**Background**

A robotics laboratory studies how a machine can work beside people at benches and shelves built for them. It needs a two-armed humanoid upper body on a wheeled base, with human-like hands and a head that carries a camera. The maker is a small prototype machine shop. It has two fitters and can't pay for hard moulding tools. It will build five robots a year.

**Goals**

- Hold 2 kg in each hand with the arms stretched out, and reach at least 0.9 m from the shoulder to the fingertips.
- Bring the fingertips down to a shelf 0.5 m above the floor, in front of the base.
- Keep the camera at least 1.5 m above the floor, and let it follow both hands.
- Travel at 0.8 m/s with empty hands and the arms tucked in.
- Cross door sills of 8 mm and ramps of 1 in 12.
- Work for two hours between charges.

**Constraints**

- With the arms tucked in, pass double doors 1.5 m wide and 2.1 m high.
- The base must turn on the spot within a circle of 1.7 m.
- Mass at most 130 kg.
- Supply below 60 V DC. Dry indoor use on hard floors.
- Emergency stop to category 1 of IEC 60204-1: a controlled halt, then power off the drives. The robot must not fall over, let its arms sink or drop what it holds.
- The wrists must take the laboratory's grippers, which have the ISO 9409-1-50-4-M6 interface.
- Every joint drive must be repairable in the laboratory.
- Aim for at most €80,000 in parts and shop hours for each robot, and €30,000 for all patterns, forms and jigs together.

**Design reasoning**

**Standing up with the power off**

The stop decides the base. A robot that balances on two wheels is narrow, but it falls when its drives lose power. I want one that stands by itself: two driven wheels in the middle and four castors around them.

I carry 110 kg as the nominal mass. My group estimates add up to about 125 kg, so I size with that, 1,226 N. The castors could hide under a round body of 564 mm. A 90 mm castor with 24 mm trail sweeps 69 mm, so its pivot would stand 213 mm out, and its contact 189 mm out when swung inward. The base would then tip at 1,226 × 0.189 = 232 N m. Leaning to a low shelf takes more, as I show below. So four outriggers carry the castors at a radius of 660 mm, 30 degrees from the wheel axis. Fore and aft the contacts are never nearer than 306 mm, and tipping starts at 375 N m.

At 45 degrees the feet would stand further forward, but at the foot of a 1 in 12 ramp the drive wheels would have to drop 467 / 24 = 19 mm. At 30 degrees it is 14 mm. A crest asks for the same 14 mm upward. So each wheel bracket slides on two rods, 15 mm down and 15 mm up, and springs and its own weight press each wheel on the floor with 130 N. At a friction of 0.7 the tyres pull 182 N, and the ramp takes 102 N plus rolling drag. The same grip gives 52 N m for a turn on the spot. I estimate that swivelling the castors takes 47 N m, so they get hard, crowned treads.

The bottom deck is 8 mm steel, 28 mm above the floor. It weighs 6.6 kg where weight steadies the base. The four castor caps are steel for the same reason, 3.8 kg each. In aluminium they would take 10 kg off the robot, and a full bend with payloads would come within 6 N m of lifting the rear castors. The other decks are 6061. A 48 V, 20 Ah battery lies on the middle deck and slides out sideways.

**Down to the shelf**

With the upper body upright on a fixed column, the arm's base stands 960 + 635 = 1,595 mm high. Hanging straight down, 1,021 mm of arm ends at 574 mm, above the shelf, and in front of the base it ends higher still. A telescopic lift would lower them, but over the barrel. A hinged column bent 60 degrees lowers the chest to 632 + 328 cos 60° = 796 mm and also carries it 284 mm forward. The fingertips then reach 410 mm.

With one hinge the chest would lean as well, and I estimate 367 N m with payloads, while the rear castors go light at 308. A second hinge keeps the chest upright. The lower hinge then carries about 128 N m from the 46 kg above the upper hinge, 14 from the column and 130 from arms and payloads held forward: 272 N m. Its motor gives 2.85 N m through 160:1, or 456 N m before losses, and I rate the hinge at 340. Its 3 N m brake holds 480.

Column and chest are pairs of 12 mm milled 6061 plates with bulkheads between them. Each hinge has its drive in one side and a stub axle with a ball bearing in the other.

**Sixteen joints, one layout**

Seven axes let an arm move its elbow aside while the hand stays put. Stretched out, the shoulder carries 17 N m from the payload at 0.87 m, about 18 from the hand and, by estimate, 44 from the arm: 79 N m. The elbow carries about 31. So the shoulder gets a size 25 reducer rated at 80 N m, the elbow size 20 at 35, and the wrist size 17 at 16. Size 20 at the shoulder would fail.

Each joint is a cartridge: strain-wave reducer with its own crossed roller bearing, frameless motor, hollow shaft, spring-applied brake, two absolute encoders and a drive board. All fourteen arm cartridges share brake, bearings, end shield and board, which makes 70 like sets a year. Housings and flanges are turned from 6061, because the seats must run true to each other. The encoder hubs draw off from the rear, so a cartridge comes apart without breaking a bond. A ring under the end shield clamps the stator on the housing's lip; bonded in, it could only be changed with its housing. The most that the ring must hold is a column hinge's peak, 700 / 160 = 4.4 N m, or about 6 with losses. At a radius of 42 mm and a friction of 0.15 on both faces that takes 6 / (0.042 × 2 × 0.15) = 476 N, less than one M3 screw gives, and five hold the shield. Each ring is turned to its measured stack, 0.05 mm proud. Housings and end shields keep their depths within 0.01 mm, so that a spare stator can bring its own ring, ready turned.

Forked links would need a second bearing at every joint. I make each link an L, with a cartridge held in one end and the flange of the one before in the other. An L is symmetrical about its own plane, so six shapes serve both arms. That is ten castings of each a year: enough for a sand-casting pattern, too few for a die, and cheaper than milling hollow bends from solid. They are A356 with walls of about 3.5 mm, and only the seats and holes are machined. Radial M4 screws hold the seats. At the shoulder the 200 N m peak puts 200 / 0.11 = 1.8 kN on each of two 6 mm dowels, or 116 MPa in shear, because the thread for the puller hollows them there.

**Hands, head and skin**

Ten finger modules are alike, each with two small actuators and a linked tip. The hand bolts to a turned adapter with the standard wrist face, so a gripper can replace it. The neck has two geared servos, ±45 degrees of pan and ±30 of tilt.

Barrel, lids, chest, column covers and head shells are thermoformed ABS, since a form costs far less than an injection mould. Small covers are printed.

**Wires, and the stop**

Two thin leads run from board to board through the joints' 12 mm tubes. The hand's own 10 mm supply cable doesn't fit beside them, so it hangs outside in loops and ends in a spiral behind the chest.

The stop button makes every wheel, column and arm drive brake to rest and close its brake. After 1.2 s a relay opens two contactors. Fingers, neck, computer and camera stay live on a rail ahead of the contactors, so the hands keep their grip.

**Putting it together**

Cartridges are built and run in on the bench. The base goes up deck by deck, and the top deck brings the lower hinge with it. Column, upper hinge and chest frame follow, with the harness drawn through. Then come the neck plate, the shoulder drives, the neck and head, and the shells of chest and base. Each arm is built from the wrist inward, so that every board lies open while its leads are plugged in. Its hand follows.

**Check against the brief**

- Payload of 2 kg: to be tested. With the chest upright all arm joints are within rating by estimate, but the tightest have only 1 N m to spare. At the shoulder that is 1 / (9.81 × 0.87) = 0.12 kg in the hand, so whatever the changes below add beyond it must be saved on hand or arm. Only fingers wrapped round it may hold 2 kg. A thumb tip presses with 0.25 / 0.111 = 2.3 N, so at a friction of 0.75 a pinch holds about 0.35 kg.
- Reach: met, 1,021 mm from the crossing of the second and third arm axes.
- Low shelf: met in geometry, 410 mm. At 125 kg with payloads the rear castors go light at (1,226 − 260) × 0.306 + 12 = 308 N m, against the 272 needed. At the nominal 110 kg that limit falls to 263, so a full bend with payloads is to be tested, and the controller's limits are set on the weighed robot. It also forbids a full bend with the chest following. A robot that weighs less than 117 kg gets its outriggers in steel too, in the same shape and 12 kg heavier together: 110 kg then becomes 122, and the limit 299 N m.
- Camera: height met with the chest upright, 1,564 mm with the column fully bent and the head nodding 30 degrees down. It would be missed if the chest then also leaned more than 14 degrees forward, so the controller stops every lean that would take the camera below 1.5 m; with the column upright that comes at 34 degrees. Its view of both hands is to be tested.
- Speed: the wheels give 1.0 m/s, but the controller allows it only up to 20 N m on the lower hinge. Whether the tucked pose stays under that is to be tested. With loads held in front the robot creeps at 0.3 m/s.
- Sills: missed from rest. An 8 mm edge needs about 330 N and the tyres give 182. Taking it rolling is to be tested. The controller backs off for a run-up, slowly, since no camera looks behind, and if that fails, the castors must grow. Their longer trail brings the contacts inward, so the 308 N m would have to be worked out again.
- Ramps: met at the foot, and at the crest, where the wheels need 14 mm upward and have 15. With 10 the base would rock with one pair of castors 7 to 8 mm off the floor. The fenders are 217 mm high, so that with the wheels right up they still clear the middle deck by 4 mm.
- Doors: met by base, chest and head, 1,290 mm wide and 1,914 mm high. Whether the tucked arms stay within that width is to be tested. A single door is too narrow.
- Turning circle: met in size, 1,460 mm. Swivelling the castors takes about 47 N m of the 52 that the tyres give, so turning on the spot is to be tested.
- Mass: 110 kg nominal, up to 125 by estimate, and at most 129 where steel outriggers are added, to be weighed.
- Two hours: 960 Wh allows 480 W on average, to be tested.
- Supply: met with a battery of 13 cells, which gives 13 × 4.2 = 54.6 V when full, and a clamp at 56 V, all below 60. It must not be bought with 14 cells: they reach 58.8 V and would feed the clamp.
- Dry indoor use on hard floors: drawn for it, with polyurethane treads and no seals against water.
- Stop: built to category 1 for wheels, column and arms, to be tested. The shoulder's brake holds 0.6 × 160 = 96 N m against 79, so the arms don't sink. On a level floor the robot doesn't fall either: with its centre of mass under 1 m, braking from 1 m/s in one second adds less than 125 N m to the 20 on the lower hinge, and the rear castors go light at 296. Down a 1 in 12 ramp the tyres leave only (182 − 102) / 125 = 0.64 m/s² plus rolling drag, so from 1 m/s the contactors may open before it stands. The controller must hold it to 0.6 m/s there. Missed for fingers and neck: they keep their power, because they have no brakes. The brief wants it off, so their supply must move behind the contactors, and both must get brakes or self-locking gears; whether these fit the fingers has to be worked out.
- Wrist interface: met in its four M6 threads on a 50 mm circle and its 31.5 mm pilot. The locating hole is drawn 5.98 mm for a pressed pin; for grippers that bring their own pin it must become 6 H7.
- Repair: met, partly by exchange. In the arms, seals, bearings, brakes, reducers and boards are changed singly, and a stator together with the ring that is turned to it. Rotors and finger actuators are bonded in, and a column hinge's reducer has a hub bonded into its output. So the laboratory stocks rotors and hinge reducers together with the piece they are bonded to, and fingers as whole modules, because flush pins lock their joints.
- Cost: not costed. Before release, parts and shop hours must be priced against the €80,000, and patterns, forms and jigs against the €30,000. The shared cartridge parts, six casting patterns and thermoformed shells serve it.

The outside hand cables can snag. With the fingers' supply behind the contactors they can go: the two thin leads must run on from the last arm board, through the seventh joint's empty tube, into the hand. Whether a converter from 48 V fits there, and the arm's fuse bears the hand as well, has to be worked out. The model that follows has neither these leads nor the brakes for fingers and neck, and it still feeds both ahead of the contactors. Until all three are changed it can't be released.

design.py (build123d, millimetres) builds the pieces and their assembly, and ends with product, the parts list, where each made piece names the folder of its shop programs. Part 1 of 5:

FILE: design.py
"""Dual-arm humanoid: barrel base on two wheels with outriggers, hinged column, two seven-axis arms, five-fingered hands and a camera head."""

import math
from collections import defaultdict, namedtuple
from functools import cache

from build123d import *


# ---- Base. The robot faces -y, and its left is +x.
BARREL_R, BELLY_Z, BARREL_ARC = 282, 325, 760
BARREL_BOTTOM, BARREL_TOP, SEAM = 35, 568, 0.6
SKIN, SKIN_OVER = 3, 0.1  # wall of the formed shells, and what it may be over
WHEEL_OPENING = (160, 234)  # half width, top
SEAM_ROW, SEAM_PITCH, SEAM_GROUPS = 11, 30, ((70, 3), (272, 3), (455, 4))  # lowest screw of each group, and how many
SEAM_SCREWS = [z + k * SEAM_PITCH for z, count in SEAM_GROUPS for k in range(count)]
LID_TOP, LID_FLAT = 595, 196
LID_OPENING = (96, 102)
LID_SCREW_R, LID_SCREW_ANGLES = 184, (-70, -35, 35, 70)
LID_SWITCHES = (62, 140)  # main switch and charging socket behind the column
BOTTOM_DECK, MIDDLE_DECK, TOP_DECK = (28, 8, 208), (236, 8, 212), (535, 12, 222)  # underside, thickness, radius
POST_D, POST_AT = 25, (105, 125)
RIB_T, RIB_DEPTH, RIB_FOOT, RIB_TOP = 8, 20, 196, 556
WHEEL_D, TYRE_W, RIM_D, TRACK = 170, 44, 140, 570
BRACKET_X, BRACKET_T, BRACKET_H, BRACKET_LUG, DECK_WING = 236, 20, 86, 16, (258, 80)
BRACKET_BELLY, WING_NOTCH = 68, (195, 76)  # the bracket's width under the gearbox; start and width of the deck's notch that both drop into
GUIDE_D, GUIDE_Y, GUIDE_BUSH, BUSH_FLANGE, BUMP_SLEEVE = 12, 60, (14, 15), (20, 1), 15  # each wheel's bracket slides on two rods
DROOP, BUMP = 15, 15  # the wheels keep their grip over a 10 mm sill or dip, and at the foot and the crest of a 1 in 12 ramp
SWITCH_SIZE, SWITCH_GAP = (20, 12, 12), 1.2  # a wheel's drop switch, and how far its face stands from the aluminium bracket
SWITCH_BACK = BRACKET_X - SWITCH_GAP - SWITCH_SIZE[1]
WHEEL_SPRING = (1.6, 20, 12, 144)  # wire, diameter, coils, free length: with its own weight each wheel presses on a level floor with 130 N, and at full droop with 105
GEARBOX_D, GEARBOX_CIRCLE, GEARBOX_FACE, HUB_CIRCLE, HUB_PILOT = 64, 82, 62, 44, 32
FENDER_X, FENDER_HALF, FENDER_Z, FENDER_RIDGE = (215, 322), 92, (40, 140, 217), 42
FENDER_SCREWS, SPRING_SLOT = (65, 110), 24
COVER = 2.5  # wall of the printed covers
OUTRIGGER_ANGLE, OUTRIGGER_W, RAIL, RAIL_SPAN, RAIL_SLOPE = 30, 30, 12, 84, 7.5
OUTRIGGER_ROOT, OUTRIGGER_POST, OUTRIGGER_END, OUTRIGGER_EDGE = (158, 196), (412, 424), (570, 596), 0.5
CAP_W, CAP_CHAMFER, CAP_X, CAP_CROWN, CAP_ARCH, SLOT_PLAY = 58, 7, (572, 728), (632, 201), (578, 622), 0.1
CASTOR_R, CASTOR_D, CASTOR_W, CASTOR_H, CASTOR_TRAIL = 660, 90, 28, 128, 24
CASTOR_TREAD = (25, 5)  # radii of crown and shoulders: on a hard, crowned tread the castors swivel with less force than the drive wheels' grip gives
CASTOR_SHIM = 2  # levels the four castors
CAP_FLOOR = CASTOR_H + CASTOR_SHIM
CASTOR_SWIVELS = (-84, 160, -50, 200)
BATTERY = (260, 170, 130)
STRAP_W, STRAP_X, SHEET = 25, 62, 2.5
BATTERY_STOP, STOP_SCREWS = (80, 32, 24), (15, 28)  # an angle at each end of the battery: width, height, foot
SKID, SKID_X, SKID_Y, SKID_SCREWS = (15, 10), (-235, 130), 68.5, (-220, 0, 122)  # two rails carry the battery over the screw heads on the deck
PAD = (150, 6, 4)  # foam under the straps: length, free and squeezed thickness
TRAY, TRAY_POSTS, TRAY_POST_L = (276, 184, 6), (86, 98), 150  # with the right barrel half and stop off, the battery slides out on its rails between the posts

# ---- Column and chest. Heights on the chest count from the upper hinge.
LOWER_HINGE, UPPER_HINGE, LEAN = 632, 960, 9
COLUMN_W, COLUMN_R, COLUMN_EDGE, WAIST_EDGE, BLOCK_W, FORK_TOP = 185, 76, 34, 24, 132, 87
TONGUE_W, TONGUE_EDGE, TONGUE_BLEND = 134, 12, (230, 276)  # the column narrows to the tongue between these heights
TONGUE_OPENING, COLUMN_DRAFT, ROUTED_R = (124, 11), 3, 9  # in the tongue's sides: diameter, and how far it is drawn down; draft of the formed covers; corners of their openings
PLATE_X, PLATE_T, PLATE_R, COLUMN_PLATE_R = 68, 12, 68, 61
HINGE_FOOT, HINGE_SCREW_Y, DRIVE_PLATE_T, IDLE_PLATE_T, STUB_SEAT, FOOT_COVER_SCREW = 85, 55, 15, 10, 20, -69
WAIST_FOOT, WAIST_PLATE_R, WAIST_STEM, CROSS_PLATE_D = 112, 72, (44, 22), 136  # the upper hinge's plates: axis over the shelf, radius, width of the idle one and height of its foot; depth of shelf and bulkheads
HINGE_DOWEL, HINGE_DOWEL_Y = (6, 16), 24  # they line up the two bearings of a hinge
BULKHEAD_T, BULKHEAD_SCREWS, BULKHEAD_Z = 15, (-38, 0, 38), 112
SHELF_DOWELS, DOWEL = (-51, 51), (8, 24)  # they carry the upper hinge's torque into the column
HARNESS_AT, HARNESS_WINDOW, DECK_WINDOW = (-34, 38), (28, 40, 12), (30, 60, 12)
HARNESS = {"power": (12, -4.5, 1), "data": (6, 6, -3), "stop": (4, 6, 6), "hinge": (4, -4, -10)}  # diameter, place in the window
CABLE_HOLE, LINING, RUBBER_PRESS = 16, 1.5, 0.2
CABLE_SLOT, TONGUE_SLOT, TIE_MOUNT, TIE_MOUNT_AT, TIE_MOUNT_TAPE = (92, 92), 50, (20, 20, 1.5), (20, 210), 0.3
COLUMN_COVER_SCREWS, WAIST_COVER_SCREWS, COVER_STANDOFF = (34, (20, 180)), (44, (72, 150)), 8  # to each side of the middle, and heights
WAIST_TOP, WAIST_FORK, WAIST_SWING = 172, 164, 60
CHEST_Y, CHEST_Z, CHEST_FRONT, CHEST_BACK, CHEST_FLAT = -40, 350, 120, 148, 0.5
CHEST_OUTLINE = [(0, 568), (80, 565), (150, 546), (210, 496), (246, 435), (256, 375), (242, 312), (190, 240), (128, 178), (72, 146), (0, 138)]
CHEST_SCREWS, CHEST_VENT = (342, 288), (45, 398, 6)
SHOULDER, SHOULDER_OUT, SHOULDER_FORWARD = (195, -52, 525), 36, 28
SOCKET_D, SOCKET_L, SOCKET_FLOOR, SOCKET_BORE, SOCKET_SCREWS, ARM_HOLE, NECK_HOLE = 118, 120, 8, 66, 30, 130, 84
SOCKET_STEM = (102, 97)  # diameter and bore behind the seat
SOCKET_TENON, TENON_PLAY = (40, 5), 0.16  # under the socket's floor; it carries the arm's torque into a notch in each yoke plate
YOKE_T, YOKE_END, YOKE_BOTTOM, YOKE_SCREWS, YOKE_DOWEL = 12, 48, -150, (-80, -128), (6, 20)  # the dowel between the screws is reamed through both plates at once
CHEST_UNIT_Z, HAND_PLUGS, PLUG_ELBOW = 318, (52, (315, 22), (274, 16)), (22, 42)  # x, then height and size for power and bus; height and length of the elbow
BUTTON_Z, RELEASE_X = 400, 50  # stop button and brake release on the back
NECK_PLATE, NECK_PLATE_SCREWS = (530, 12, (-48, 22)), (-36, 10)  # underside, thickness, front and back

# ---- Neck and head. Head rows: height, half width, front, back, fullness.
NECK_Y, NECK_SIZE, NECK_Z, TILT_Z, HEAD_PAN = 8, (108, 88, 14), (580, 678), 668, 14
NECK_SEAM, NECK_BACK_SCREWS, NECK_TAB = 28, (20, (14, 66)), (12, 5)  # on each side of the neck: y of the seam; y and heights of the screws; width and thickness of the tabs behind them
SERVO = (34, 58, 40, 14)  # width, length, depth, axis from one end
HORN_D, HORN_T, HORN_CIRCLE, SERVO_SCREWS, NECK_SCREWS, CHEEK_SCREWS = 22, 6, 16, (11, 36), (13, 22), (41, 7)
HEAD_ROWS = [(660, 69, -66, 76, 2.5), (685, 78, -77, 86, 2.4), (720, 89, -89, 96, 2.3), (765, 97, -100, 105, 2.2), (809, 100, -104, 109, 2.2), (860, 94, -98, 104, 2.1),
             (900, 79, -82, 92, 2), (930, 55, -56, 68, 2), (948, 28, -25, 39, 2), (954, 8, -2, 16, 2)]
HEAD_SPLIT = 809  # where the head is widest, so that both shells leave their tools
VISOR, VISOR_VENT, CHIN_ARCH = (168, 58, 853), (48, 5, 861), (124, 11)  # width, height, middle
VISOR_CORNERS, VISOR_GAP, VISOR_WRAP = (36, 11), 0.1, 55  # radii above and below; room for the glue; angle from the front at which its ends are squared off
CAMERA, CAMERA_AT, CAMERA_GLASS = (90, 25, 25), (-87, 838), (86, 21, 1)
HEAD_PLATE_Z, HEAD_BOSS, HEAD_RING, CROWN_SCREWS = 798, (56, 60), (784, 820), (25, 90, 155)

# ---- Joint cartridges. z = 0 is the seam between two links, and the output looks toward +z.
# In a hat reducer the circular spline turns, in a cup reducer the flexspline; a cup is a size larger in the same seat. Cartridges of one core share motor, rotor shaft and wire tube.
Kit = namedtuple("Kit", "name motor gap rotor_bore winding barrel circle brake brake_nm board")
SMALL = Kit("Small", 50, 35, 26, 4, 64, 56, 42, 0.6, 64)
LARGE = Kit("Large", 85, 66, 51, 5.5, 100, 91, 72, 3, 99)
Joint = namedtuple("Joint", "name core form size ratio seat width ring ring_circle spline spline_circle teeth m ring_screws spline_screws ring_screw kit stack motor_nm rated peak speed grams")
WRIST = Joint("Wrist", "Wrist", "flat cup", 17, 100, 70, 23.5, 19, 64, 57, 51, 43, 3, 8, 8, 25, SMALL, 8, 0.25, 16, 36, 150, (265, 135, 60, 85, 33))  # grams: fixed ring, output, wave generator, stator, rotor
UPPER_ARM = Joint("Upper arm", "Elbow", "high-torque cup", 20, 120, 80, 28.5, 23.5, 74, 66, 59, 51, 3, 12, 12, 30, SMALL, 14, 0.42, 35, 100, 120, (380, 210, 100, 112, 49))
ELBOW = Joint("Elbow", "Elbow", "high-torque hat", 20, 120, 90, 28.5, 23.5, 84, 72, 62, 51, 3, 12, 16, 30, SMALL, 14, 0.42, 35, 100, 120, (370, 320, 120, 112, 49))
SHOULDER_JOINT = Joint("Shoulder", "Shoulder", "high-torque hat", 25, 160, 110, 34, 28, 102, 86, 77, 64, 4, 12, 16, 35, SMALL, 25, 0.75, 80, 200, 90, (600, 500, 170, 175, 80))
HINGE = Joint("Hinge", "Hinge", "high-torque cup", 40, 160, 142, 39, 34, 132, 118, 100, 102, 5, 12, 16, 55, LARGE, 26, 2.85, 340, 700, 20, (1600, 1300, 550, 500, 230))
FLANGE_T, HOUSING_RIM, WEB, SHIELD_T, BRAKE_L, BRAKE_PLATE, BRAKE_PILOT, SPACER_L, BOARD_T = 11, 12, 2.5, 4, 12, 2.5, 1, 16, 1.6
SHIELD_BOSS, SHIELD_LIP = (36, 5), 29  # diameter and height round the rear bearing; bore of the lip in front of its outer ring, and of the brake's pilot behind it
NOSE, GENERATOR_BORE, SEAL, JOURNAL, BRAKE_BORE, RING_BORE, SHAFT_BORE = 17, 21, (22, 28, 4), 20, 19, 18, 14  # the rotor shaft's steps from the front, and its bore
DRUM_HOLES = (10, 36, 6)  # they lighten the hinges' rotor shafts: diameter, circle, number
TUBE_D, TUBE_BORE, TUBE_STOP, BOARD_BORE = 13, 12, 1, 16  # the power plug, 11.5 over its corners, passes the tube first, then the signal plug beside its lead
SEAL_SQUEEZE = (0.4, 0.2)  # on the diameters of lip and rim
NOSE_BEARING, ROTOR_BEARING, TUBE_BEARING, PIVOT_BEARING = (17, 26, 5), (20, 32, 7), (15, 21, 4), (25, 37, 7)  # 6803, 6804, 6702 and 6805, sealed
WASHER_GAP = 1.2  # the wave washer is 2 high when free and 0.25 when flat
KEY, KEY_L, KEYWAY = 2, 6, (1.2, 1.1)  # DIN 6885 A; depth in shaft and hub
GENERATOR_HUB, GENERATOR_FACE, BRAKE_HUB = (-18, -10), -1.5, (-7, BRAKE_PILOT)  # the brake's hub counts from the end shield's rear face
MOTOR_RING, OUTPUT_RING, RING_GAP = (30, 45, 3), (15, 29, 1.5), 1.3  # bore, diameter, thickness; the readers on the board fill 0.9 of the gap
HUB_SEAT, HUB_COLLAR = 3.5, 1.2  # encoder hubs: from the brake's hub to the tube's bearing, and from that to the output's ring
JACK_THREADS, PULLER_GROOVE = (2, 25.5, 3), 1.5  # they draw the two hubs off: thread, circle, number; width of the groove
FLANGE_POCKET, HOUSING_POCKET = (32, 9), (86, 9)  # ring pockets that lighten the arms: diameter of the hub or the rim that stays, and depth
HINGE_HUB = (40, 46, 3)  # it centres the side plate on a hinge's reducer: pilot, collar, thickness of the collar
SEAT_SCREWS, WRIST_SCREWS, FLANGE_SCREW_Z = (60, 150, 210, 300), (90, 135, 225, 270), 7  # each pattern fits one way only
SEAT_DOWEL, SEAT_DOWELS, FLANGE_DOWEL_Z, SPIGOT_DOWEL_DEPTH = (6, 12), (90, 270), 6, 8  # they carry the torque of shoulder and elbow joints, in H7 holes that are drilled and reamed through both pieces at once
STACK_SCREWS, SHIELD_SCREWS = (60, 180, 300), (120, 270)
LEAD_NOTCH, NOTCH_LINING = (12, 5), 0.8  # in the end shield, behind the motor's plug: width, and depth inside the stator's seat
POWER_PLUG, SIGNAL_PLUG = (22, 10.2, 5.2), (7.5, 11, 2)  # mated sizes of XT30PW and four-way Pico-Lock 1.5, which lie flat on the board
MOTOR_PLUG, BRAKE_PLUG, THERMISTOR_PLUG = (5.2, 12.6, 16), (4.5, 6, 8), (2.9, 4, 6.3)  # MR30, PH and SH, upright under the board
POWER_PINS, MOTOR_PINS = (2.7, 5), (1.8, 3.5)  # hole and pitch
POWER_AT, SIGNAL_AT, BRAKE_LEAD, THERMISTOR_Y = (-12, 17), (29.25, 154), 90, 11  # x and y; radius and angle
POWER_LEAD, SIGNAL_LEAD, MOTOR_LEAD, SERVICE_LOOP = 2.5, 1.5, 2, 32  # thicknesses of flat leads: 2 x 1.5, 4 x 0.25 and 3 x 1.5 mm2; radius of the spare turn in the shoulder link
FIT, WIDE_FIT, PRESS, HARD_PRESS, BEARING_PRESS, SLIDING, GLUE, BEARING_GLUE = 0.04, 0.1, 0.02, 0.05, 0.01, 0.02, 0.05, 0.02
CUTTER_R, SMALL_CUTTER_R = 6, 3.5

# ---- Arms. Each link is an L: the leg that comes in and the leg that goes out, from the corner to their seams; diameters at the seams; radius of the bend's back.
# A leg is round over its seat, and then runs through its rows: distance from the seam; from its axis to the back and to the inside of the bend; half width.
Link = namedtuple("Link", "name takes holds leg_in leg_out d_in d_out crown rows_in rows_out")
LINKS = [Link("Shoulder link", SHOULDER_JOINT, SHOULDER_JOINT, 154, 98, 120, 118, 64, ((22, 60, 60, 60), (100, 55, 48, 60), (154, 50, 48, 60)), ((108, 58, 59, 60),)),
         Link("Shoulder elbow", SHOULDER_JOINT, UPPER_ARM, 68, 130, 118, 88, 58, ((84, 56, 56, 54),), ((140, 48, 48, 54),)),
         Link("Upper arm", UPPER_ARM, ELBOW, 222, 62, 88, 98, 54, ((65, 50, 52, 53), (170, 49, 26, 49)), ((82, 50, 49, 49),)),
         Link("Forearm", ELBOW, WRIST, 52, 204, 98, 78, 62, ((82, 47, 49, 45),), ((130, 40, 40, 42), (204, 39, 44, 46))),
         Link("Wrist link", WRIST, WRIST, 60, 57, 78, 78, 35, ((40, 41, 36, 39),), ()),
         Link("Wrist elbow", WRIST, WRIST, 48, 70, 78, 78, 36, (), ())]
LINK_WALL, LINK_FILLET, LINK_GAP, COLLAR = 3.5, 8, 0.5, 4
WRIST_CORNER = (23, -26)  # x and z from which the inside of the wrist elbow's bend is solid between its two bores
ADAPTER_L, TOOL_CIRCLE, TOOL_PILOT = 21, 50, 31.5  # ISO 9409-1-50-4-M6
ARM_POSE = {"left": (6, -77, -26, -175, -51, -66, -133), "right": (-191, 60, 82, -120, -91, 210, 22)}
ARM_MIDDLE = {"left": (0, -90, 0, -180, 0, -180, -90), "right": (-180, 90, 0, -180, 0, 180, -90)}
ARM_RANGE = (170, 110, 170, 120, 170, 120, 150)

# ---- Hands: z runs from the wrist to the fingers, and +y is the back. Rows: length, half width, palm, back, fullness.
HAND_ROWS = [(0.5, 41, -41, 41, 2), (12, 46, -42, 43, 2), (30, 61, -42, 45, 2), (55, 77, -39, 46, 2.1), (85, 85, -33, 44, 2.3), (130, 86, -25, 38, 2.7), (170, 83, -21, 33, 3), (210, 78, -19, 30, 3.2)]
HAND_WALL, HAND_BASE, PALM_END, KNUCKLE_SCOOP = 2, (76, 14), 184, (138, 12)
PALM_Y, PALM_T = -9, 6
TANG, TANG_BOSS, TANG_SCREWS = (44, 10, 28), 48, (11, (20, 36))  # the hand base's tongue behind the palm plate: width, thickness, length; the boss that it is milled from
FINGER_PITCH, KNUCKLE_Z, THUMB_AT = 33, 203, (24, 80)
ACTUATOR_D, ACTUATOR_L, FINGER_R, FINGER_W, CHEEK, OUTPUT_SCREWS = 20, 19, 12.5, 26, 3, 4.5
PHALANGES, PHALANX_R, FORK_DEPTH, TIP_R, TIP_TONGUE, COUPLER_AT = (55, 32, 24), 10, 16.5, 8, 11, (5, -4)
BLOCK_SCREWS, BLOCK_L, BLOCK_H, BACK_SCREW_Y = (5.5, (-20, -44)), 52, 20, 27
ACTUATOR_COLLAR, FINGER_PIN, TIP_PAD = (22, 1), 3, (7, 24, 1.5)
FINGER_POSE, THUMB_POSE, FINGER_DRIVE = (85, 55), (-60, 35), (0.25, 0.6, 180)  # rated and peak torque, speed
FINGERS = ("index", "middle finger", "ring finger", "little finger")
HAND_DRIVER_Z, FLEX_T, FLEX_ANGLE, FINGER_SLEEVE = 112, 0.5, 140, (4, 5, 5)
TERMINALS, TERMINAL_SLOT = (24, 4, -3), (35, 4.1, -3.5)  # an actuator's two socket ribs, and the open slot that they slide down: length over both, width, lower end
FINGER_PLUG = (3.5, 1, 3.6)  # it passes the sleeves and the knuckle block's drilling on its lead
FINGER_COVER, FINGER_COVER_SCREWS = ((11, 44), 20, 1.5), ((20, 7), (20, -7), (35, 0))  # on the back of the first phalanx: ends, width, thickness
HAND_CABLES, HAND_GLAND, GLAND_D, GLAND_SLANT = (10, 5), (62, 9, 28), 13, 35  # power and bus; where they leave the hand
CABLE_COIL = (35, 5)  # radius and turns of each cable's spiral end behind the chest; it pays out 700 mm as the arm reaches and rolls
TIE, TIE_HEAD, HANGER = (4.8, 1.3), (5.6, 8, 8), (32, 3.6, 1.1)  # a tie round a link: width and thickness; the small one that hangs in it as a loose loop: diameter, width, thickness
SHOULDER_TIE_Z, ARM_TIE_Z, TIE_ANGLES = 17, -7, {"left": (300, 195), "right": (15, 90)}  # from the seams of joints 1 and 3; where their ears stand
HAND_CABLE_WAYS = {  # the link that each point hangs from, and where it lies; a link alone stands for its hanger
    "left": ([("hand", 218, -528, 986), ("wrist elbow", 258, -487, 929), ("wrist link", 312, -440, 918), ("forearm", 355, -396, 967), ("forearm", 366, -336, 1071), ("upper arm", 390, -261, 1185),
              ("upper arm", 425, -220, 1260), ("upper arm", 498, -209, 1278), ("upper arm", 532, -229, 1319), ("shoulder elbow", 512, -238, 1368), ("shoulder elbow",), ("shoulder elbow", 428, -110, 1410),
              ("shoulder link", 312, -82, 1450), ("shoulder link", 265, -14, 1543), ("chest", 270, 69, 1472), ("chest", 205, 117, 1345)],
             [("hand", 286, -571, 1130), ("wrist link", 336, -656, 1092), ("wrist link", 396, -644, 1081), ("forearm", 411, -549, 1055), ("forearm", 386, -436, 1061), ("upper arm", 343, -344, 1148),
              ("upper arm", 290, -180, 1230), ("chest", 275, -20, 1260), ("chest", 180, 90, 1250)]),
    "right": ([("hand", -171, -571, 961), ("wrist link", -141, -504, 904), ("forearm", -131, -433, 972), ("forearm", -157, -320, 1133), ("upper arm", -213, -195, 1248), ("chest", -281, -40, 1262),
               ("chest", -222, 90, 1285)],
              [("hand", -202, -567, 1192), ("forearm", -210, -446, 1245), ("upper arm", -233, -315, 1294), ("shoulder elbow", -239, -214, 1368), ("shoulder link",), ("chest", -285, -20, 1450),
               ("chest", -195, 108, 1280)])}

# ---- Screws. All that go into metal have medium thread locker.
PITCH = {2: 0.4, 3: 0.5, 4: 0.7, 5: 0.8, 6: 1, 8: 1.25, 12: 1.75}
CLEARANCE = {2: 2.4, 3: 3.4, 4: 4.5, 5: 5.5, 6: 6.6, 8: 9}
CAP_HEAD = {2: (3.8, 1.5), 3: (5.5, 2.5), 4: (7, 3), 5: (8.5, 4), 6: (10, 5), 8: (13, 6)}  # ISO 4762: head, key
BUTTON_HEAD = {3: (5.7, 1.65, 2), 4: (7.6, 2.2, 2.5)}  # ISO 7380: head, height, key
SUNK_HEAD, SUNK_BELOW, CLINCH_HOLE = 8.96, 0.5, 4.2  # ISO 10642 M4; self-clinching nut M3
UP, DOWN, LEFT, RIGHT, FRONT, BACK = (0, 0, 1), (0, 0, -1), (1, 0, 0), (-1, 0, 0), (0, -1, 0), (0, 1, 0)
LOW = (Align.CENTER, Align.CENTER, Align.MIN)
BOTH, SIDES = (1, -1), {"left": 1, "right": -1}


# ==== Features

Bore = namedtuple("Bore", "at along d depth tap blind ream sink head seat", defaults=(False, False, False, 0, 0, 0))


def sin(degrees):
    return math.sin(math.radians(degrees))


def cos(degrees):
    return math.cos(math.radians(degrees))


def eased(t):
    """From 0 to 1, level at both ends."""
    t = min(max(t, 0), 1)
    return t * t * (3 - 2 * t)


def polar(r, angle, z=0):
    return (r * cos(angle), r * sin(angle), z)


def circle_of(d, count, z, start=0):
    return [polar(d / 2, start + 360 * k / count, z) for k in range(count)]


def tapped(points, along, m, depth, blind=True):
    return [Bore(Vector(p), Vector(along), m, depth, tap=True, blind=blind) for p in points]


def clear(points, along, m, depth, head=0, seat=0):
    """Clearance holes; head and seat give a counterbore."""
    return [Bore(Vector(p), Vector(along), CLEARANCE[m], depth, head=head, seat=seat) for p in points]


def plain(points, along, d, depth, ream=False):
    return [Bore(Vector(p), Vector(along), d, depth, ream=ream) for p in points]


def radial(d, z, angles, frame=Location()):
    """Points on a cylinder, each with the way toward its axis."""
    return [((frame * Pos(polar(d / 2, a, z))).position, way(frame, polar(-1, a))) for a in angles]


def sunk(places, depth):
    """Countersunk holes for M4, with the head just under the surface."""
    return [Bore(p, n, CLEARANCE[4], depth, sink=SUNK_HEAD + 2 * SUNK_BELOW, seat=SUNK_BELOW) for p, n in places]


def reamed(places, d, depth):
    return [Bore(p, n, d, depth, ream=True) for p, n in places]


def way(frame, direction):
    return (frame * Pos(direction)).position - frame.position


def drill(**groups):
    """Cuts the named groups of holes into the piece in hand. A blind thread ends in its core hole."""
    tools = []
    for h in (h for group in groups.values() for h in group):
        r, above = h.d / 2, 1
        side = [(r, -above)]
        if h.sink:
            side = [(h.sink / 2 + above, -above), (r, h.sink / 2 - r)]
        if h.head:
            side = [(h.head / 2, -above), (h.head / 2, h.seat), (r, h.seat)]
        if h.blind:
            core, deep = (h.d - PITCH[h.d]) / 2, h.depth + 2 * PITCH[h.d]
            side += [(r, h.depth), (core, h.depth), (core, deep), (0, deep + 0.36 * core)]
        else:
            side += [(r, h.depth + 0.6), (0, h.depth + 0.6)]
        half = Face(Wire.make_polygon([(x, 0, z) for x, z in [(0, -above), *side]]))
        tools.append(Plane(h.at, z_dir=h.along).location * Solid.revolve(half, 360, Axis.Z))
    add(tools, mode=Mode.SUBTRACT)
    return groups


def broken(profile, edge=0.4):
    """A half section (r, z) with every square outside corner chamfered."""
    corners = [Vector(*p) for p in profile]
    turn = sum(a.cross(b).Z for a, b in zip(corners, corners[1:] + corners[:1]))
    points = []
    for before, p, after in zip(corners[-1:] + corners[:-1], corners, corners[1:] + corners[:1]):
        a, b = before - p, after - p
        size = min(edge, 0.4 * a.length, 0.4 * b.length)
        if p.X > 0 and b.cross(a).Z * turn > 0 and abs(a.dot(b)) < 1e-6 and size > 0.15:
            points += [p + a.normalized() * size, p + b.normalized() * size]
        else:
            points.append(p)
    return [(round(p.X, 3), round(p.Y, 3)) for p in points]


def turn(profile, edge=0.4, mode=Mode.ADD):
    """Revolves a half section (r, z) about z into the piece in hand."""
    points = broken(profile, edge)
    revolve(Face(Wire.make_polygon([(r, 0, z) for r, z in points])), Axis.Z, mode=mode)
    return points


def ring(bore, d, z0, z1):
    return [(bore / 2, z0), (d / 2, z0), (d / 2, z1), (bore / 2, z1)]


def round_inside_corners(sketch, radius=CUTTER_R):
    """Leaves room for the cutter in the inside corners of an outline"""
    face = sketch.face()
    corners = [v for v in face.outer_wire().vertices() if sum(face.is_inside(Vector(v) + Vector(polar(0.5, a))) for a in range(5, 360, 10)) > 19]
    if corners:
        fillet(corners, radius)


def finished(builder, holes=None, profile=None):
    """The piece, with its table of holes and its turned profile."""
    piece = builder.part
    piece.holes, piece.profile = holes or {}, profile
    return piece


def hoop(points):
    """A smooth closed outline through the points, in two halves."""
    points, half = [Vector(p) for p in points], len(points) // 2
    at = lambda k: points[k % len(points)]
    heading = lambda k: (8 * (at(k + 1) - at(k - 1)) - at(k + 2) + at(k - 2)) / 12
    return Wire([Edge.make_spline([at(k + i) for i in range(half + 1)], [heading(k), heading(k + half)], parameters=list(range(half + 1)), scale=False) for k in (0, half)])


def oval(z, half, y0, y1, n):
    """A section at height z: 2 is an ellipse, 5 nearly square."""
    reach = lambda a: (abs(cos(a)) ** n + abs(sin(a)) ** n) ** (-1 / n)
    return hoop([(half * reach(a) * cos(a), (y0 + y1) / 2 + (y1 - y0) / 2 * reach(a) * sin(a), z) for a in range(15, 375, 15)])


def sculpted(rows, wall=0, closed=False):
    """A smooth body along z through rows (z, half width, y0, y1, n); with wall, the room inside it, which is open below, and above unless closed."""
    guide = [Edge.make_spline([(r[0], r[1], r[2]) for r in rows]), Edge.make_spline([(r[0], r[3], r[4]) for r in rows])]
    fine = [[g.position_at(k / 200) for k in range(201)] for g in guide]
    sections = []
    for k in range(0, 201, 10):
        a, ahead = fine[0][k], fine[0][min(k + 1, 200)] - fine[0][max(k - 1, 0)]
        b = min(fine[1], key=lambda p: abs(p.X - a.X))
        b = b + (lambda t: t * ((a.X - b.X) / t.X))(guide[1].tangent_at(fine[1].index(b) / 200))
        slope = math.degrees(math.atan2(ahead.Y, ahead.X))
        inward, z = wall * cos(slope), a.X + wall * sin(slope)
        if wall and k == 0:
            inward, z = (wall + sin(slope)) / cos(slope), rows[0][0] - 1
        if wall and k == 200 and not closed:
            z = rows[-1][0] + 1
        sections.append(oval(z, a.Y - inward, a.Z + inward, b.Y - inward, max(b.Z, 2)))
    return Solid.make_loft(sections)


def slab(x, y, z):
    """A box between the given limits."""
    return Solid.make_box(x[1] - x[0], y[1] - y[0], z[1] - z[0], Plane((x[0], y[0], z[0])))


def rod(d, at, along, length):
    return Solid.make_cylinder(d / 2, length, Plane(at, z_dir=along))


# ==== Standard parts

@cache
def cap_screw(m, length):
    head, key = CAP_HEAD[m]
    with BuildPart() as screw:
        turn([(0, -length), (m / 2, -length), (m / 2, 0), (head / 2, 0), (head / 2, m), (0, m)], 0.1 * m)
        with BuildSketch(Plane.XY.offset(m)):
            RegularPolygon(key / 2, 6, major_radius=False)
        extrude(amount=-0.55 * m, mode=Mode.SUBTRACT)
    return screw.part


@cache
def button_screw(m, length):
    head, high, key = BUTTON_HEAD[m]
    with BuildPart() as screw:
        turn([(0, -length), (m / 2, -length), (m / 2, 0), (head / 2, 0), (head / 2, 0.2 * high), (0.4 * head, 0.65 * high), (0.65 * key, high), (0, high)], 0.1 * m)
        with BuildSketch(Plane.XY.offset(high)):
            RegularPolygon(key / 2, 6, major_radius=False)
        extrude(amount=-0.65 * high, mode=Mode.SUBTRACT)
    return screw.part


@cache
def sunk_screw(m, length):
    with BuildPart() as screw:
        turn([(0, -length), (m / 2, -length), (m / 2, (m - SUNK_HEAD) / 2), (SUNK_HEAD / 2, 0), (0, 0)])
        with BuildSketch():
            RegularPolygon(BUTTON_HEAD[m][2] / 2, 6, major_radius=False)
        extrude(amount=-1.6, mode=Mode.SUBTRACT)
    return screw.part


@cache
def dowel(d, length):
    with BuildPart() as pin:
        turn([(0, 0), (d / 2, 0), (d / 2, length), (0, length)], 0.1 * d)
    return pin.part


@cache
def diamond_pin(d, length, head):
    """A dowel whose head, from z = 0, is relieved so that it locates along y only."""
    with BuildPart() as pin:
        add(dowel(d, length))
        with BuildSketch():
            Circle(d)
            Polygon((0.35 * d, 0), (0, 0.6 * d), (-0.35 * d, 0), (0, -0.6 * d), align=None, mode=Mode.SUBTRACT)
        extrude(amount=head, mode=Mode.SUBTRACT)
    return pin.part


@cache
def make_pull_dowel():
    """DIN 7979, ground to m6; a puller screws into its outer end, at z = 0."""
    d, length = SEAT_DOWEL[0] + BEARING_PRESS, SEAT_DOWEL[1]
    with BuildPart() as pin:
        turn([(2, 0), (d / 2, 0), (d / 2, length), (0, length), (0, 6), (2, 6)])
    return pin.part


@cache
def bearing_ring(size, outer):
    bore, d, width = size
    r, back = bore / 2 + 0.16 * (d - bore) + 0.1 * outer, (d if outer else bore) / 2
    with BuildPart() as race:
        turn([(back, 0), (r, 0), (r, 0.3 * width), (r + 1.2, width / 2), (r, 0.7 * width), (r, width), (back, width)], 0.3)
    return race.part


def standoff(flats, length, stud, m=4):
    """A hexagon post with a stud (thread, length) below and a thread m above."""
    with BuildPart() as post:
        with BuildSketch():
            RegularPolygon(flats / 2, 6, major_radius=False)
        extrude(amount=length)
        add(rod(stud[0], (0, 0, 0), DOWN, stud[1]))
        holes = drill(screw=tapped([(0, 0, length)], DOWN, m, min(10, length - 2.5)))
    return finished(post, holes)


def make_lid_standoff():
    return standoff(7, LID_TOP - SKIN - sum(TOP_DECK[:2]), (4, 8))


def make_cover_standoff():
    return standoff(7, COVER_STANDOFF, (4, 8), 3)


def make_tray_post():
    return standoff(10, TRAY_POST_L, (6, 8))


def make_clinch_nut():
    """M3; z = 0 is the sheet's face."""
    with BuildPart() as nut:
        turn([(1.5, -0.9), (CLINCH_HOLE / 2, -0.9), (CLINCH_HOLE / 2, 0), (3.15, 0), (3.15, 1.5), (1.5, 1.5)], 0)
    return nut.part


def edge_strip(window, depth):
    """Rubber that lines a cable's window (width, length, corner radius)."""
    width, length, corner = window
    with BuildPart() as strip:
        with BuildSketch():
            RectangleRounded(width - GLUE, length - GLUE, corner)
            RectangleRounded(width - 2 * LINING, length - 2 * LINING, corner - LINING, mode=Mode.SUBTRACT)
        extrude(amount=depth)
    return strip.part


def make_deck_edge_strip():
    return edge_strip(DECK_WINDOW, TOP_DECK[1])


def make_bulkhead_edge_strip():
    return edge_strip(HARNESS_WINDOW, BULKHEAD_T)


def make_harness_grip():
    """A slit rubber block that holds the harness half way up the column."""
    width, length, corner = HARNESS_WINDOW
    with BuildPart() as grip:
        with BuildSketch():
            RectangleRounded(width + RUBBER_PRESS, length + RUBBER_PRESS, corner + RUBBER_PRESS / 2)
        extrude(amount=BULKHEAD_T)
        drill(cable=[h for d, x, y in HARNESS.values() for h in plain([(x, y, 0)], UP, d, BULKHEAD_T)])
    return grip.part


def make_finger_sleeve():
    """Silicone that lines a small cable's hole."""
    bore, hole, length = FINGER_SLEEVE
    with BuildPart() as tube:
        turn(ring(bore, hole + RUBBER_PRESS, 0, length), 0)
    return tube.part


def make_plate_grommet():
    """z = 0 is the face of a 12 mm plate."""
    r = (CABLE_HOLE + RUBBER_PRESS) / 2
    with BuildPart() as grommet:
        turn([(r - LINING, 2), (r + 2, 2), (r + 2, 0), (r, 0), (r, -PLATE_T), (r - LINING, -PLATE_T)], 0.5)
    return grommet.part


# ==== Joint cartridges: reducer, frameless motor, brake, two encoder rings and drive board on one hollow axis

def stations(j):
    """Heights in a cartridge: housing's face, front and rear of the stator's stack, housing's rear, board's near side."""
    front = -j.width - WEB - 1 - j.kit.winding
    rear = front - j.stack - j.kit.winding - 2.5
    return -j.width, front, front - j.stack, rear, rear - SHIELD_T - BRAKE_PLATE - SPACER_L


def seat_play(j):
    return WIDE_FIT if j is SHOULDER_JOINT else FIT


def lead_radius(kit):
    """Where the plugs of motor and brake stand on the board."""
    return kit.motor / 2 + 1.5


def notch_floor(kit):
    return kit.motor / 2 - LEAD_NOTCH[1]


def plug_seats(kit):
    """The plugs of a drive board, in its frame; of each bus plug, first the one that comes in. Leads leave flat plugs along x, and upright ones along z."""
    (x, y), (r, angle), under = POWER_AT, SIGNAL_AT, Rot(180, 0, 0)
    return {"Power plug": [Pos(x, s * y, BOARD_T) for s in BOTH], "Signal plug": [Pos(polar(r, s * angle, BOARD_T)) * Rot(0, 0, s * angle + 180) for s in BOTH],
            "Motor plug": [Pos(lead_radius(kit), 0) * under], "Brake plug": [Rot(0, 0, -BRAKE_LEAD) * Pos(lead_radius(kit), 0) * under],
            "Thermistor plug": [Pos(kit.motor / 2, -THERMISTOR_Y) * under]}


def rotor_bearing_seat(j):
    """The height of the rear bearing's back, which lies on the brake's pilot and hub."""
    return stations(j)[3] - SHIELD_T + BRAKE_PILOT


def encoder_seat(j):
    """The height from which the encoders' hubs and rings count."""
    return stations(j)[3] - SHIELD_T + BRAKE_HUB[0]


def is_cup(j):
    return j.form.endswith("cup")


def reducer_parts(j):
    """Names of the reducer's fixed and its turning half."""
    return (f"{j.name} flexspline", f"{j.name} circular spline")[::-1 if is_cup(j) else 1]


def flange_top(j):
    """A hinge's hub reaches into the side plate."""
    return FLANGE_T + HINGE_HUB[2] * (j is HINGE)


def seat_dowels(j):
    """Angles of the radial dowels; at the wrist the screws' friction holds the peak torque."""
    return () if j is WRIST else SEAT_DOWELS


def ring_screws(j, z):
    return circle_of(j.ring_circle, j.ring_screws, z, 180 / j.ring_screws)


def spline_screws(j, z):
    return circle_of(j.spline_circle, j.spline_screws, z, 180 / j.spline_screws * (j is UPPER_ARM))


def housing_screws(j):
    """Angles of the radial screws, which pass between the reducer's."""
    return WRIST_SCREWS if j is WRIST else SEAT_SCREWS


def keyways(j):
    """Floor of the keyways for the wave generator and the brake's hub; they look toward +x."""
    seats = ((GENERATOR_BORE, sum(GENERATOR_HUB) / 2), (BRAKE_BORE, stations(j)[3] - SHIELD_T + sum(BRAKE_HUB) / 2))
    return [Plane((d / 2 - KEYWAY[0], 0, z), x_dir=UP, z_dir=LEFT) for d, z in seats]


def hub_keyway(bore, top):
    add(slab((0, bore / 2 + KEYWAY[1]), (-(KEY + PRESS) / 2, (KEY + PRESS) / 2), (-HINGE.width, top)), mode=Mode.SUBTRACT)


@cache
def make_parallel_key():
    with BuildPart() as key:
        with BuildSketch():
            SlotOverall(KEY_L, KEY)
        extrude(amount=KEY)
    return key.part


def hat_flexspline(j):
    """Hat-shaped flexspline with the outer ring of the crossed roller bearing."""
    face, top, race, middle = -j.width, j.ring - j.width, j.spline / 2 + 1.1, j.ring / 2 - j.width + 1
    with BuildPart() as hat:
        turn([(j.teeth / 2 - 2, face), (j.seat / 2 - 0.2, face), (j.seat / 2 - 0.2, top), (race, top), (race, middle + 2.5), (race + 2.5, middle), (race, middle - 2.5), (race, face + 2),
              (j.teeth / 2, face + 2), (j.teeth / 2, -2), (j.teeth / 2 - 1, -2), (j.teeth / 2 - 1, face + 3), (j.teeth / 2 - 2, face + 3)], 0.3)
        holes = drill(screw=clear(ring_screws(j, top), DOWN, j.m, j.ring))
    return finished(hat, holes)


def hat_circular_spline(j):
    """Circular spline with the inner ring of the crossed roller bearing."""
    face, top, race, middle, teeth = -j.width, j.ring - j.width, j.spline / 2 + 1, j.ring / 2 - j.width + 1, j.teeth / 2 + 0.1
    with BuildPart() as spline:
        turn([(teeth + 1, face + 2.5), (race, face + 2.5), (race, middle - 2.4), (race + 2.4, middle), (race, middle + 2.4), (race, top), (j.spline / 2, top), (j.spline / 2, 0),
              (j.teeth / 2 + 1, 0), (j.teeth / 2 + 1, -1.8), (teeth, -1.8), (teeth, -10), (teeth + 1, -10)], 0.3)
        holes = drill(screw=tapped(spline_screws(j, 0), DOWN, j.m, 2 * j.m + 1))
    return finished(spline, holes)


def toothed_band(j):
    """Heights between which the two splines mesh."""
    return (4.5 - j.width, 4.5 - j.width + 0.15 * j.teeth) if is_cup(j) else (-10, -2)


def cup_race(j, outer):
    """The crossed roller bearing that lies round a cup, from its rear to its front."""
    r, rear, top = j.spline / 2 + 0.1 * outer, toothed_band(j)[1], j.ring - j.width
    middle, roller = (rear + top) / 2, 0.4 * j.m
    return [(r, rear if outer else rear + 0.5), (r, middle - roller), (r + roller, middle), (r, middle + roller), (r, top)]


def cup_circular_spline(j):
    """Circular spline with the outer ring of the crossed roller bearing, without teeth and rollers"""
    face, top, teeth, (rear, front) = -j.width, j.ring - j.width, j.teeth / 2, toothed_band(j)
    with BuildPart() as spline:
        turn([(teeth + 1, face), (j.seat / 2 - 0.2, face), (j.seat / 2 - 0.2, top), *cup_race(j, True)[::-1], (teeth + 0.1, front), (teeth + 0.1, rear), (teeth + 1, rear)], 0.3)
        holes = drill(screw=clear(ring_screws(j, top), DOWN, j.m, j.ring))
    return finished(spline, holes)


def cup_flexspline(j):
    """Cup-shaped flexspline with the bearing's inner ring; a hinge's is longer, and is its own output flange."""
    teeth, (pilot, collar, t), rear = j.teeth / 2, HINGE_HUB, toothed_band(j)[0]
    if j is HINGE:
        face = [(collar / 2 + 0.2, FLANGE_T), (collar / 2 + 0.2, FLANGE_T - t), (pilot / 2, FLANGE_T - t), (pilot / 2, 0), (teeth - 6, 0), (teeth - 6, -3)]
    else:
        face = [(teeth + 1, 0), (teeth + 1, -2), (14, -2), (14, -3)]
    with BuildPart() as cup:
        race, top = cup_race(j, False), face[0][1]
        turn([(teeth - 1, -3), (teeth - 1, rear), (teeth, rear), (teeth, -4), (teeth + 1, -4), (teeth + 1, race[0][1]), *race[:-1], (j.spline / 2, top), *face], 0.3)
        holes = drill(screw=tapped(spline_screws(j, top), DOWN, j.m, 2 * j.m - (j is HINGE)))
    return finished(cup, holes)


def reducer_ring(j):
    return cup_circular_spline(j) if is_cup(j) else hat_flexspline(j)


def reducer_output(j):
    return cup_flexspline(j) if is_cup(j) else hat_circular_spline(j)


def wave_generator(j):
    """Its hub sits on the shaft's nose."""
    (back, step), (rear, front), cam, hub = GENERATOR_HUB, toothed_band(j), j.teeth / 2 - 1.1, max(13, j.teeth / 6)
    rear, front, over_seal = rear + 0.5, front - 0.5, SEAL[0] / 2 + 0.5
    behind = [(hub, back), (hub, rear)] if rear > back else [(over_seal, back), (over_seal, rear)]
    ahead = [(hub, front), (hub, -4), (9.7, -4)] if is_cup(j) else [(9.7, front)]
    with BuildPart() as plug:
        turn([(GENERATOR_BORE / 2, back), *behind, (cam, rear), (cam, front), *ahead, (9.7, GENERATOR_FACE), (NOSE / 2, GENERATOR_FACE), (NOSE / 2, step), (GENERATOR_BORE / 2, step)], 0.3)
        hub_keyway(GENERATOR_BORE, step - 0.5)
    return plug.part


def stator(j):
    _, front, rear, _, _ = stations(j)
    k = j.kit
    with BuildPart() as motor:
        turn([(k.gap / 2, rear), (k.gap / 2 + 1.2, rear), (k.gap / 2 + 1.2, rear - k.winding), (k.motor / 2 - 2, rear - k.winding), (k.motor / 2 - 2, rear), (k.motor / 2, rear),
              (k.motor / 2, front), (k.motor / 2 - 2, front), (k.motor / 2 - 2, front + k.winding), (k.gap / 2 + 1.2, front + k.winding), (k.gap / 2 + 1.2, front), (k.gap / 2, front)], 0.3)
    return motor.part


def stator_ring(kit):
    """It clamps the stator's stack between the end shield and the housing's lip, and is open for the motor's leads.
    It is turned to the measured stack, 0.05 proud, and is changed with the stator. z = 0 is the housing's rear face."""
    with BuildPart() as clamp:
        profile = turn(ring(kit.motor - 3.6, kit.motor, 1.5, kit.winding + 2.5), 0.2)
        add(slab((0, kit.motor), (-LEAD_NOTCH[0] / 2, LEAD_NOTCH[0] / 2), (0, 2 * kit.winding)), mode=Mode.SUBTRACT)
    return finished(clamp, None, profile)


def rotor(j):
    _, front, rear, _, _ = stations(j)
    with BuildPart() as magnets:
        turn(ring(j.kit.rotor_bore, j.kit.gap - 1.2, rear - 1, front + 1))
    return magnets.part


def housing_pocket(j):
    """Inner and outer diameter, floor and mouth of the pocket behind a shoulder housing's rim."""
    mouth = -j.width - HOUSING_RIM
    return j.kit.barrel + 1, HOUSING_POCKET[0], mouth + HOUSING_POCKET[1], mouth


def flange_pocket(j):
    """The same for the pocket between an output flange's hub and its screws."""
    return FLANGE_POCKET[0], j.spline_circle - 2 * j.m - 4, FLANGE_T - FLANGE_POCKET[1], FLANGE_T


def joint_housing(j):
    face, front, _, rear, _ = stations(j)
    k, seat, pilot = j.kit, (j.seat - seat_play(j)) / 2, (j.teeth + (2 if is_cup(j) else -4) - FIT) / 2
    wall = (j.seat - k.motor) / 2
    with BuildPart() as housing:
        profile = turn([(SEAL[1] / 2, face + 3), (pilot, face + 3), (pilot, face), (seat, face), (seat, face - HOUSING_RIM), ((k.barrel - FIT) / 2, face - HOUSING_RIM), ((k.barrel - FIT) / 2, rear),
                        ((k.motor + FIT) / 2, rear), ((k.motor + FIT) / 2, front), (k.motor / 2 - 1.2, front), (k.motor / 2 - 1.2, face - WEB), (12.5, face - WEB), (12.5, face + 3 - SEAL[2]), (SEAL[1] / 2, face + 3 - SEAL[2])])
        if j is SHOULDER_JOINT:
            turn(ring(*housing_pocket(j)), 0, Mode.SUBTRACT)
        holes = dict(stack=tapped([polar(k.circle / 2, a, rear) for a in STACK_SCREWS + SHIELD_SCREWS], UP, 3, 7.5))
        if j is HINGE:
            holes["reducer"] = clear(ring_screws(j, face), DOWN, j.m, HOUSING_RIM)
        else:
            holes["reducer"] = tapped(ring_screws(j, face), DOWN, j.m, j.ring_screw - j.ring + 1.2)
            holes["radial"] = [Bore(p, n, 4, wall + 1.2 if wall < 11 else 8.8, tap=True, blind=wall >= 11) for p, n in radial(j.seat, face - HOUSING_RIM / 2, housing_screws(j))]
            holes["dowel"] = reamed(radial(j.seat, face - HOUSING_RIM / 2, seat_dowels(j)), SEAT_DOWEL[0], SPIGOT_DOWEL_DEPTH)
        drill(**holes)
    return finished(housing, holes, profile)


def flange_bore(j):
    """From the front: the wire tube stops on a lip, and the nose bearing slides against the wave washer."""
    bearing, floor, tube, top = (NOSE_BEARING[1] + SLIDING) / 2, GENERATOR_FACE + NOSE_BEARING[2] + WASHER_GAP, (TUBE_D + GLUE) / 2, flange_top(j)
    return [(TUBE_BORE / 2, top), (TUBE_BORE / 2, top - TUBE_STOP), (tube, top - TUBE_STOP), (tube, floor), (bearing, floor), (bearing, GENERATOR_FACE)]


def output_flange(j):
    seat, pilot = (j.seat - seat_play(j)) / 2, (j.teeth + 2 - FIT) / 2
    with BuildPart() as flange:
        profile = turn([(pilot, GENERATOR_FACE), (pilot, 0), (seat, 0), (seat, FLANGE_T), *flange_bore(j)])
        if j is not WRIST:
            turn(ring(*flange_pocket(j)), 0, Mode.SUBTRACT)
        holes = drill(spline=clear(spline_screws(j, FLANGE_T), DOWN, j.m, FLANGE_T, 2 * j.m, j.m + 1),
                      radial=[Bore(p, n, 4, 8.8, tap=True, blind=True) for p, n in radial(j.seat, FLANGE_SCREW_Z, SEAT_SCREWS)],
                      dowel=reamed(radial(j.seat, FLANGE_DOWEL_Z, seat_dowels(j)), SEAT_DOWEL[0], SPIGOT_DOWEL_DEPTH))
    return finished(flange, holes, profile)


@cache
def make_hinge_hub():
    """It slides into the reducer's output up to its collar, with a retaining compound."""
    pilot, collar, t = HINGE_HUB
    tight, free = (pilot - BEARING_GLUE) / 2, (pilot - FIT) / 2
    with BuildPart() as hub:
        profile = turn([(tight, GENERATOR_FACE), (tight, FLANGE_T - t), (collar / 2, FLANGE_T - t), (collar / 2, FLANGE_T - WIDE_FIT), (free, FLANGE_T - WIDE_FIT), (free, flange_top(HINGE)), *flange_bore(HINGE)])
    return finished(hub, None, profile)


def rotor_shaft(j):
    _, front, rear, _, _ = stations(j)
    bonded, bearing, (hole, circle, count) = j.kit.rotor_bore - GLUE, rotor_bearing_seat(j) + ROTOR_BEARING[2], DRUM_HOLES
    steps = [(NOSE + BEARING_PRESS, GENERATOR_FACE + NOSE_BEARING[2]), (GENERATOR_BORE - FIT, GENERATOR_HUB[1]), (SEAL[0], GENERATOR_HUB[0] - 0.5), (j.kit.rotor_bore + 3, front + 2.5), (bonded, front + 1), (23, rear - 1),
             (JOURNAL + BEARING_PRESS, bearing), (BRAKE_BORE + PRESS, bearing - ROTOR_BEARING[2]), (RING_BORE + HARD_PRESS, encoder_seat(j)), (SHAFT_BORE, encoder_seat(j) - HUB_SEAT + 0.5)]
    outside = [(d / 2, z) for (d, top), (_, bottom) in zip(steps, steps[1:]) for z in (top, bottom)]
    with BuildPart() as shaft:
        profile = turn([(SHAFT_BORE / 2, steps[0][1]), *outside, (SHAFT_BORE / 2, steps[-1][1])], 0.3)
        with BuildSketch(*keyways(j)):
            SlotOverall(KEY_L, KEY)
        extrude(amount=KEY, mode=Mode.SUBTRACT)
        holes = drill(drum=plain(circle_of(circle, count, front + 2.5), DOWN, hole, j.stack + 3.5)) if j.kit is LARGE else None
    return finished(shaft, holes, profile)


def wire_tube(j):
    """It is bonded in the output flange and comes out with it; at the rear it carries a hub that runs in a ball bearing."""
    front, rear = flange_top(j) - TUBE_STOP, encoder_seat(j) - HUB_SEAT - TUBE_BEARING[2] - HUB_COLLAR
    with BuildPart() as tube:
        with BuildSketch(Plane.XY.offset(rear)):
            Circle(TUBE_D / 2)
            Circle(TUBE_BORE / 2, mode=Mode.SUBTRACT)
        extrude(amount=front - rear)
    return tube.part

def lead_notch(kit, inset):
    """The outline of the notch for the motor's leads, which is open to the rim."""
    with BuildSketch() as notch:
        with Locations((notch_floor(kit) + inset, 0)):
            RectangleRounded(30, LEAD_NOTCH[0] - 2 * inset, SMALL_CUTTER_R - inset, align=(Align.MIN, Align.CENTER))
    return notch.sketch


def lead_sleeve(kit):
    """Rubber that lines that notch."""
    with BuildPart() as lining:
        extrude(lead_notch(kit, GLUE / 2), -SHIELD_T)
        extrude(lead_notch(kit, NOTCH_LINING), -SHIELD_T, mode=Mode.SUBTRACT)
        Cylinder(kit.barrel / 2 - 0.5, 4 * SHIELD_T, mode=Mode.INTERSECT)
    return lining.part


def end_shield(kit):
    """Its lip takes the wave generator's thrust toward the output; the bearing goes in from behind, and the brake shuts it in. z = 0 is the housing's rear face."""
    lip, seat, (boss, top) = BRAKE_PILOT - SHIELD_T + ROTOR_BEARING[2] + WIDE_FIT, (ROTOR_BEARING[1] - PRESS) / 2, SHIELD_BOSS
    with BuildPart() as shield:
        profile = turn([(SHIELD_LIP / 2, top), (boss / 2, top), (boss / 2, 1.5), (kit.motor / 2, 1.5), (kit.motor / 2, 0), (kit.barrel / 2 - 0.2, 0), (kit.barrel / 2 - 0.2, -SHIELD_T),
                        (seat, -SHIELD_T), (seat, lip), (SHIELD_LIP / 2, lip)], 0.3)
        extrude(lead_notch(kit, 0), 2 * SHIELD_T, both=True, mode=Mode.SUBTRACT)
        holes = drill(stack=clear([polar(kit.circle / 2, a, -SHIELD_T) for a in STACK_SCREWS], UP, 3, SHIELD_T), housing=clear([polar(kit.circle / 2, a, -SHIELD_T) for a in SHIELD_SCREWS], UP, 3, SHIELD_T))
    return finished(shield, holes, profile)


def brake_body(kit):
    """Mounting plate with its pilot, armature and coil; the board's plugs stand between the plate's three ears. z = 0 is the end shield's rear face."""
    pilot = (ROTOR_BEARING[1] - PRESS - FIT) / 2
    with BuildPart() as brake:
        turn([(12, 0), (SHIELD_LIP / 2, 0), (SHIELD_LIP / 2, BRAKE_PILOT), (pilot, BRAKE_PILOT), (pilot, 0), (kit.brake / 2, 0), (kit.brake / 2, -BRAKE_L),
              (12, -BRAKE_L), (12, -5.2), (kit.brake / 2 - 2, -5.2), (kit.brake / 2 - 2, -2.8), (12, -2.8)], 0.3)
        with BuildSketch():
            with PolarLocations(kit.circle / 2 - 6, len(STACK_SCREWS), STACK_SCREWS[0]):
                SlotCenterToCenter(12, 7.6)
        extrude(amount=-BRAKE_PLATE)
        drill(stack=clear([polar(kit.circle / 2, a) for a in STACK_SCREWS], DOWN, 3, BRAKE_PLATE))
    return brake.part


def brake_disc(kit):
    """Friction disc on its keyed hub, which stops on the rear bearing's inner ring."""
    back, front = BRAKE_HUB
    with BuildPart() as disc:
        turn([(BRAKE_BORE / 2, front), (11.5, front), (11.5, -3), (kit.brake / 2 - 3, -3), (kit.brake / 2 - 3, -5), (11.5, -5), (11.5, back), (BRAKE_BORE / 2, back)], 0.3)
        hub_keyway(BRAKE_BORE, front + 1)
    return disc.part


def drive_board(kit):
    """Its underside, with the two encoder chips, faces the rings."""
    with BuildPart() as board:
        with BuildSketch():
            Circle(kit.board / 2)
            Circle(BOARD_BORE / 2, mode=Mode.SUBTRACT)
        extrude(amount=BOARD_T)
        holes = drill(stack=plain([polar(kit.circle / 2, a, BOARD_T) for a in STACK_SCREWS], DOWN, 3.2, BOARD_T),
                      power=plain([(POWER_AT[0], a * POWER_AT[1] + b * POWER_PINS[1] / 2, 0) for a in BOTH for b in BOTH], UP, POWER_PINS[0], BOARD_T),
                      motor=plain([(lead_radius(kit), k * MOTOR_PINS[1], 0) for k in (-1, 0, 1)], UP, MOTOR_PINS[0], BOARD_T))
    return finished(board, holes)


def mated_plug(size, flat=False):
    """A keyed socket on a drive board and the plug in it, drawn as one"""
    with BuildPart() as pair:
        Box(*size, align=(Align.MIN if flat else Align.CENTER, Align.CENTER, Align.MIN))
        chamfer(pair.edges().filter_by(Axis.X if flat else Axis.Z).group_by(Axis.Y)[0], min(size) / 4)
    return pair.part


def ring_face():
    """The magnetised face of both rings, from the encoder seat."""
    return RING_GAP - BRAKE_PLATE - SPACER_L - BRAKE_HUB[0]


@cache
def make_motor_encoder_hub():
    """Pressed on the rotor shaft's end: it carries the motor's ring, and the wire tube's bearing slides in it. Three screws in its threads jack it off against the brake's back."""
    back, seat, bearing, (m, circle, count) = ring_face() + MOTOR_RING[2], (MOTOR_RING[0] - GLUE) / 2, (TUBE_BEARING[1] + SLIDING) / 2, JACK_THREADS
    with BuildPart() as hub:
        profile = turn([(RING_BORE / 2, 0), (11.5, 0), (11.5, back + 1.5), (19, back + 1.5), (19, back), (seat, back), (seat, back - 1), (bearing, back - 1), (bearing, -HUB_SEAT), (RING_BORE / 2, -HUB_SEAT)], 0.3)
        holes = drill(jack=tapped(circle_of(circle, count, back - 1), UP, m, 2.5, False))
    return finished(hub, holes, profile)


@cache
def make_output_encoder_hub():
    """It is pressed lightly on the wire tube until the two rings are flush; an internal puller in the groove behind the tube's end draws it off with ring and bearing.
    Its smooth mouth keeps the bus leads off the tube's end and the board."""
    journal, seat, tube = (TUBE_BEARING[0] + BEARING_PRESS) / 2, (OUTPUT_RING[0] - GLUE) / 2, (TUBE_D - PRESS) / 2
    collar, mouth = -HUB_SEAT - TUBE_BEARING[2], ring_face() - RING_GAP - BOARD_T
    back = collar - HUB_COLLAR
    with BuildPart() as hub:
        profile = turn([(tube, -HUB_SEAT), (journal, -HUB_SEAT), (journal, collar), (8.4, collar), (8.4, back), (seat, back), (seat, mouth), (TUBE_BORE / 2, mouth), (TUBE_BORE / 2, back - PULLER_GROOVE), (tube, back - PULLER_GROOVE)], 0.3)
    return finished(hub, None, profile)


def encoder_ring(size):
    """Two tracks of 32 and 31 pole pairs, whose phases give the absolute angle."""
    bore, d, thickness = size
    with BuildPart() as magnet:
        turn(ring(bore, d, ring_face(), ring_face() + thickness), 0.2)
    return magnet.part


def make_motor_encoder_ring():
    return encoder_ring(MOTOR_RING)


def make_output_encoder_ring():
    return encoder_ring(OUTPUT_RING)


@cache
def make_shaft_seal():
    lip, rim, width = (SEAL[0] - SEAL_SQUEEZE[0]) / 2, (SEAL[1] + SEAL_SQUEEZE[1]) / 2, SEAL[2]
    with BuildPart() as seal:
        turn([(rim, 0), (rim, width), (rim - 1, width), (rim - 1, 1.2), (lip + 1.2, 1.2), (lip + 1, width - 0.6), (lip, width - 1), (lip + 0.5, 0)], 0.2)
    return seal.part


@cache
def make_wave_washer():
    with BuildPart() as washer:
        turn(ring(21, 25.2, 0, WASHER_GAP), 0)
    return washer.part


@cache
def make_board_spacer():
    """Its stud clamps the brake, so that the board comes off by itself."""
    return standoff(5.5, SPACER_L, (3, 12), 3)


# ==== Arm links. The corner is the origin; one leg comes in from -z, the other goes out along +x.

def leg_sizes(link, leg, distance):
    """Back, inside and half width of the leg that comes in (-1) or goes out (1), so far from the corner. They ease from row to row without overshooting."""
    length, d, seat, rows = (link.leg_in, link.d_in, FLANGE_T, link.rows_in) if leg < 0 else (link.leg_out, link.d_out, link.holds.width + HOUSING_RIM, link.rows_out)
    rows = [(seat + 1, d / 2, d / 2, d / 2), *rows]
    k = sum(row[0] < length - distance for row in rows)
    if k in (0, len(rows)):
        return rows[max(k - 1, 0)][1:]
    grades = [(0, 0, 0), *[[(v - u) / (b[0] - a[0]) for u, v in zip(a[1:], b[1:])] for a, b in zip(rows, rows[1:])], (0, 0, 0)]
    start, end = ([2 * p * q / (p + q) if p * q > 0 else 0 for p, q in zip(grades[i], grades[i + 1])] for i in (k - 1, k))
    run = rows[k][0] - rows[k - 1][0]
    t = (length - distance - rows[k - 1][0]) / run
    return [u + (v - u) * eased(t) + run * t * (1 - t) * (p * (1 - t) - q * t) for u, v, p, q in zip(rows[k - 1][1:], rows[k][1:], start, end)]
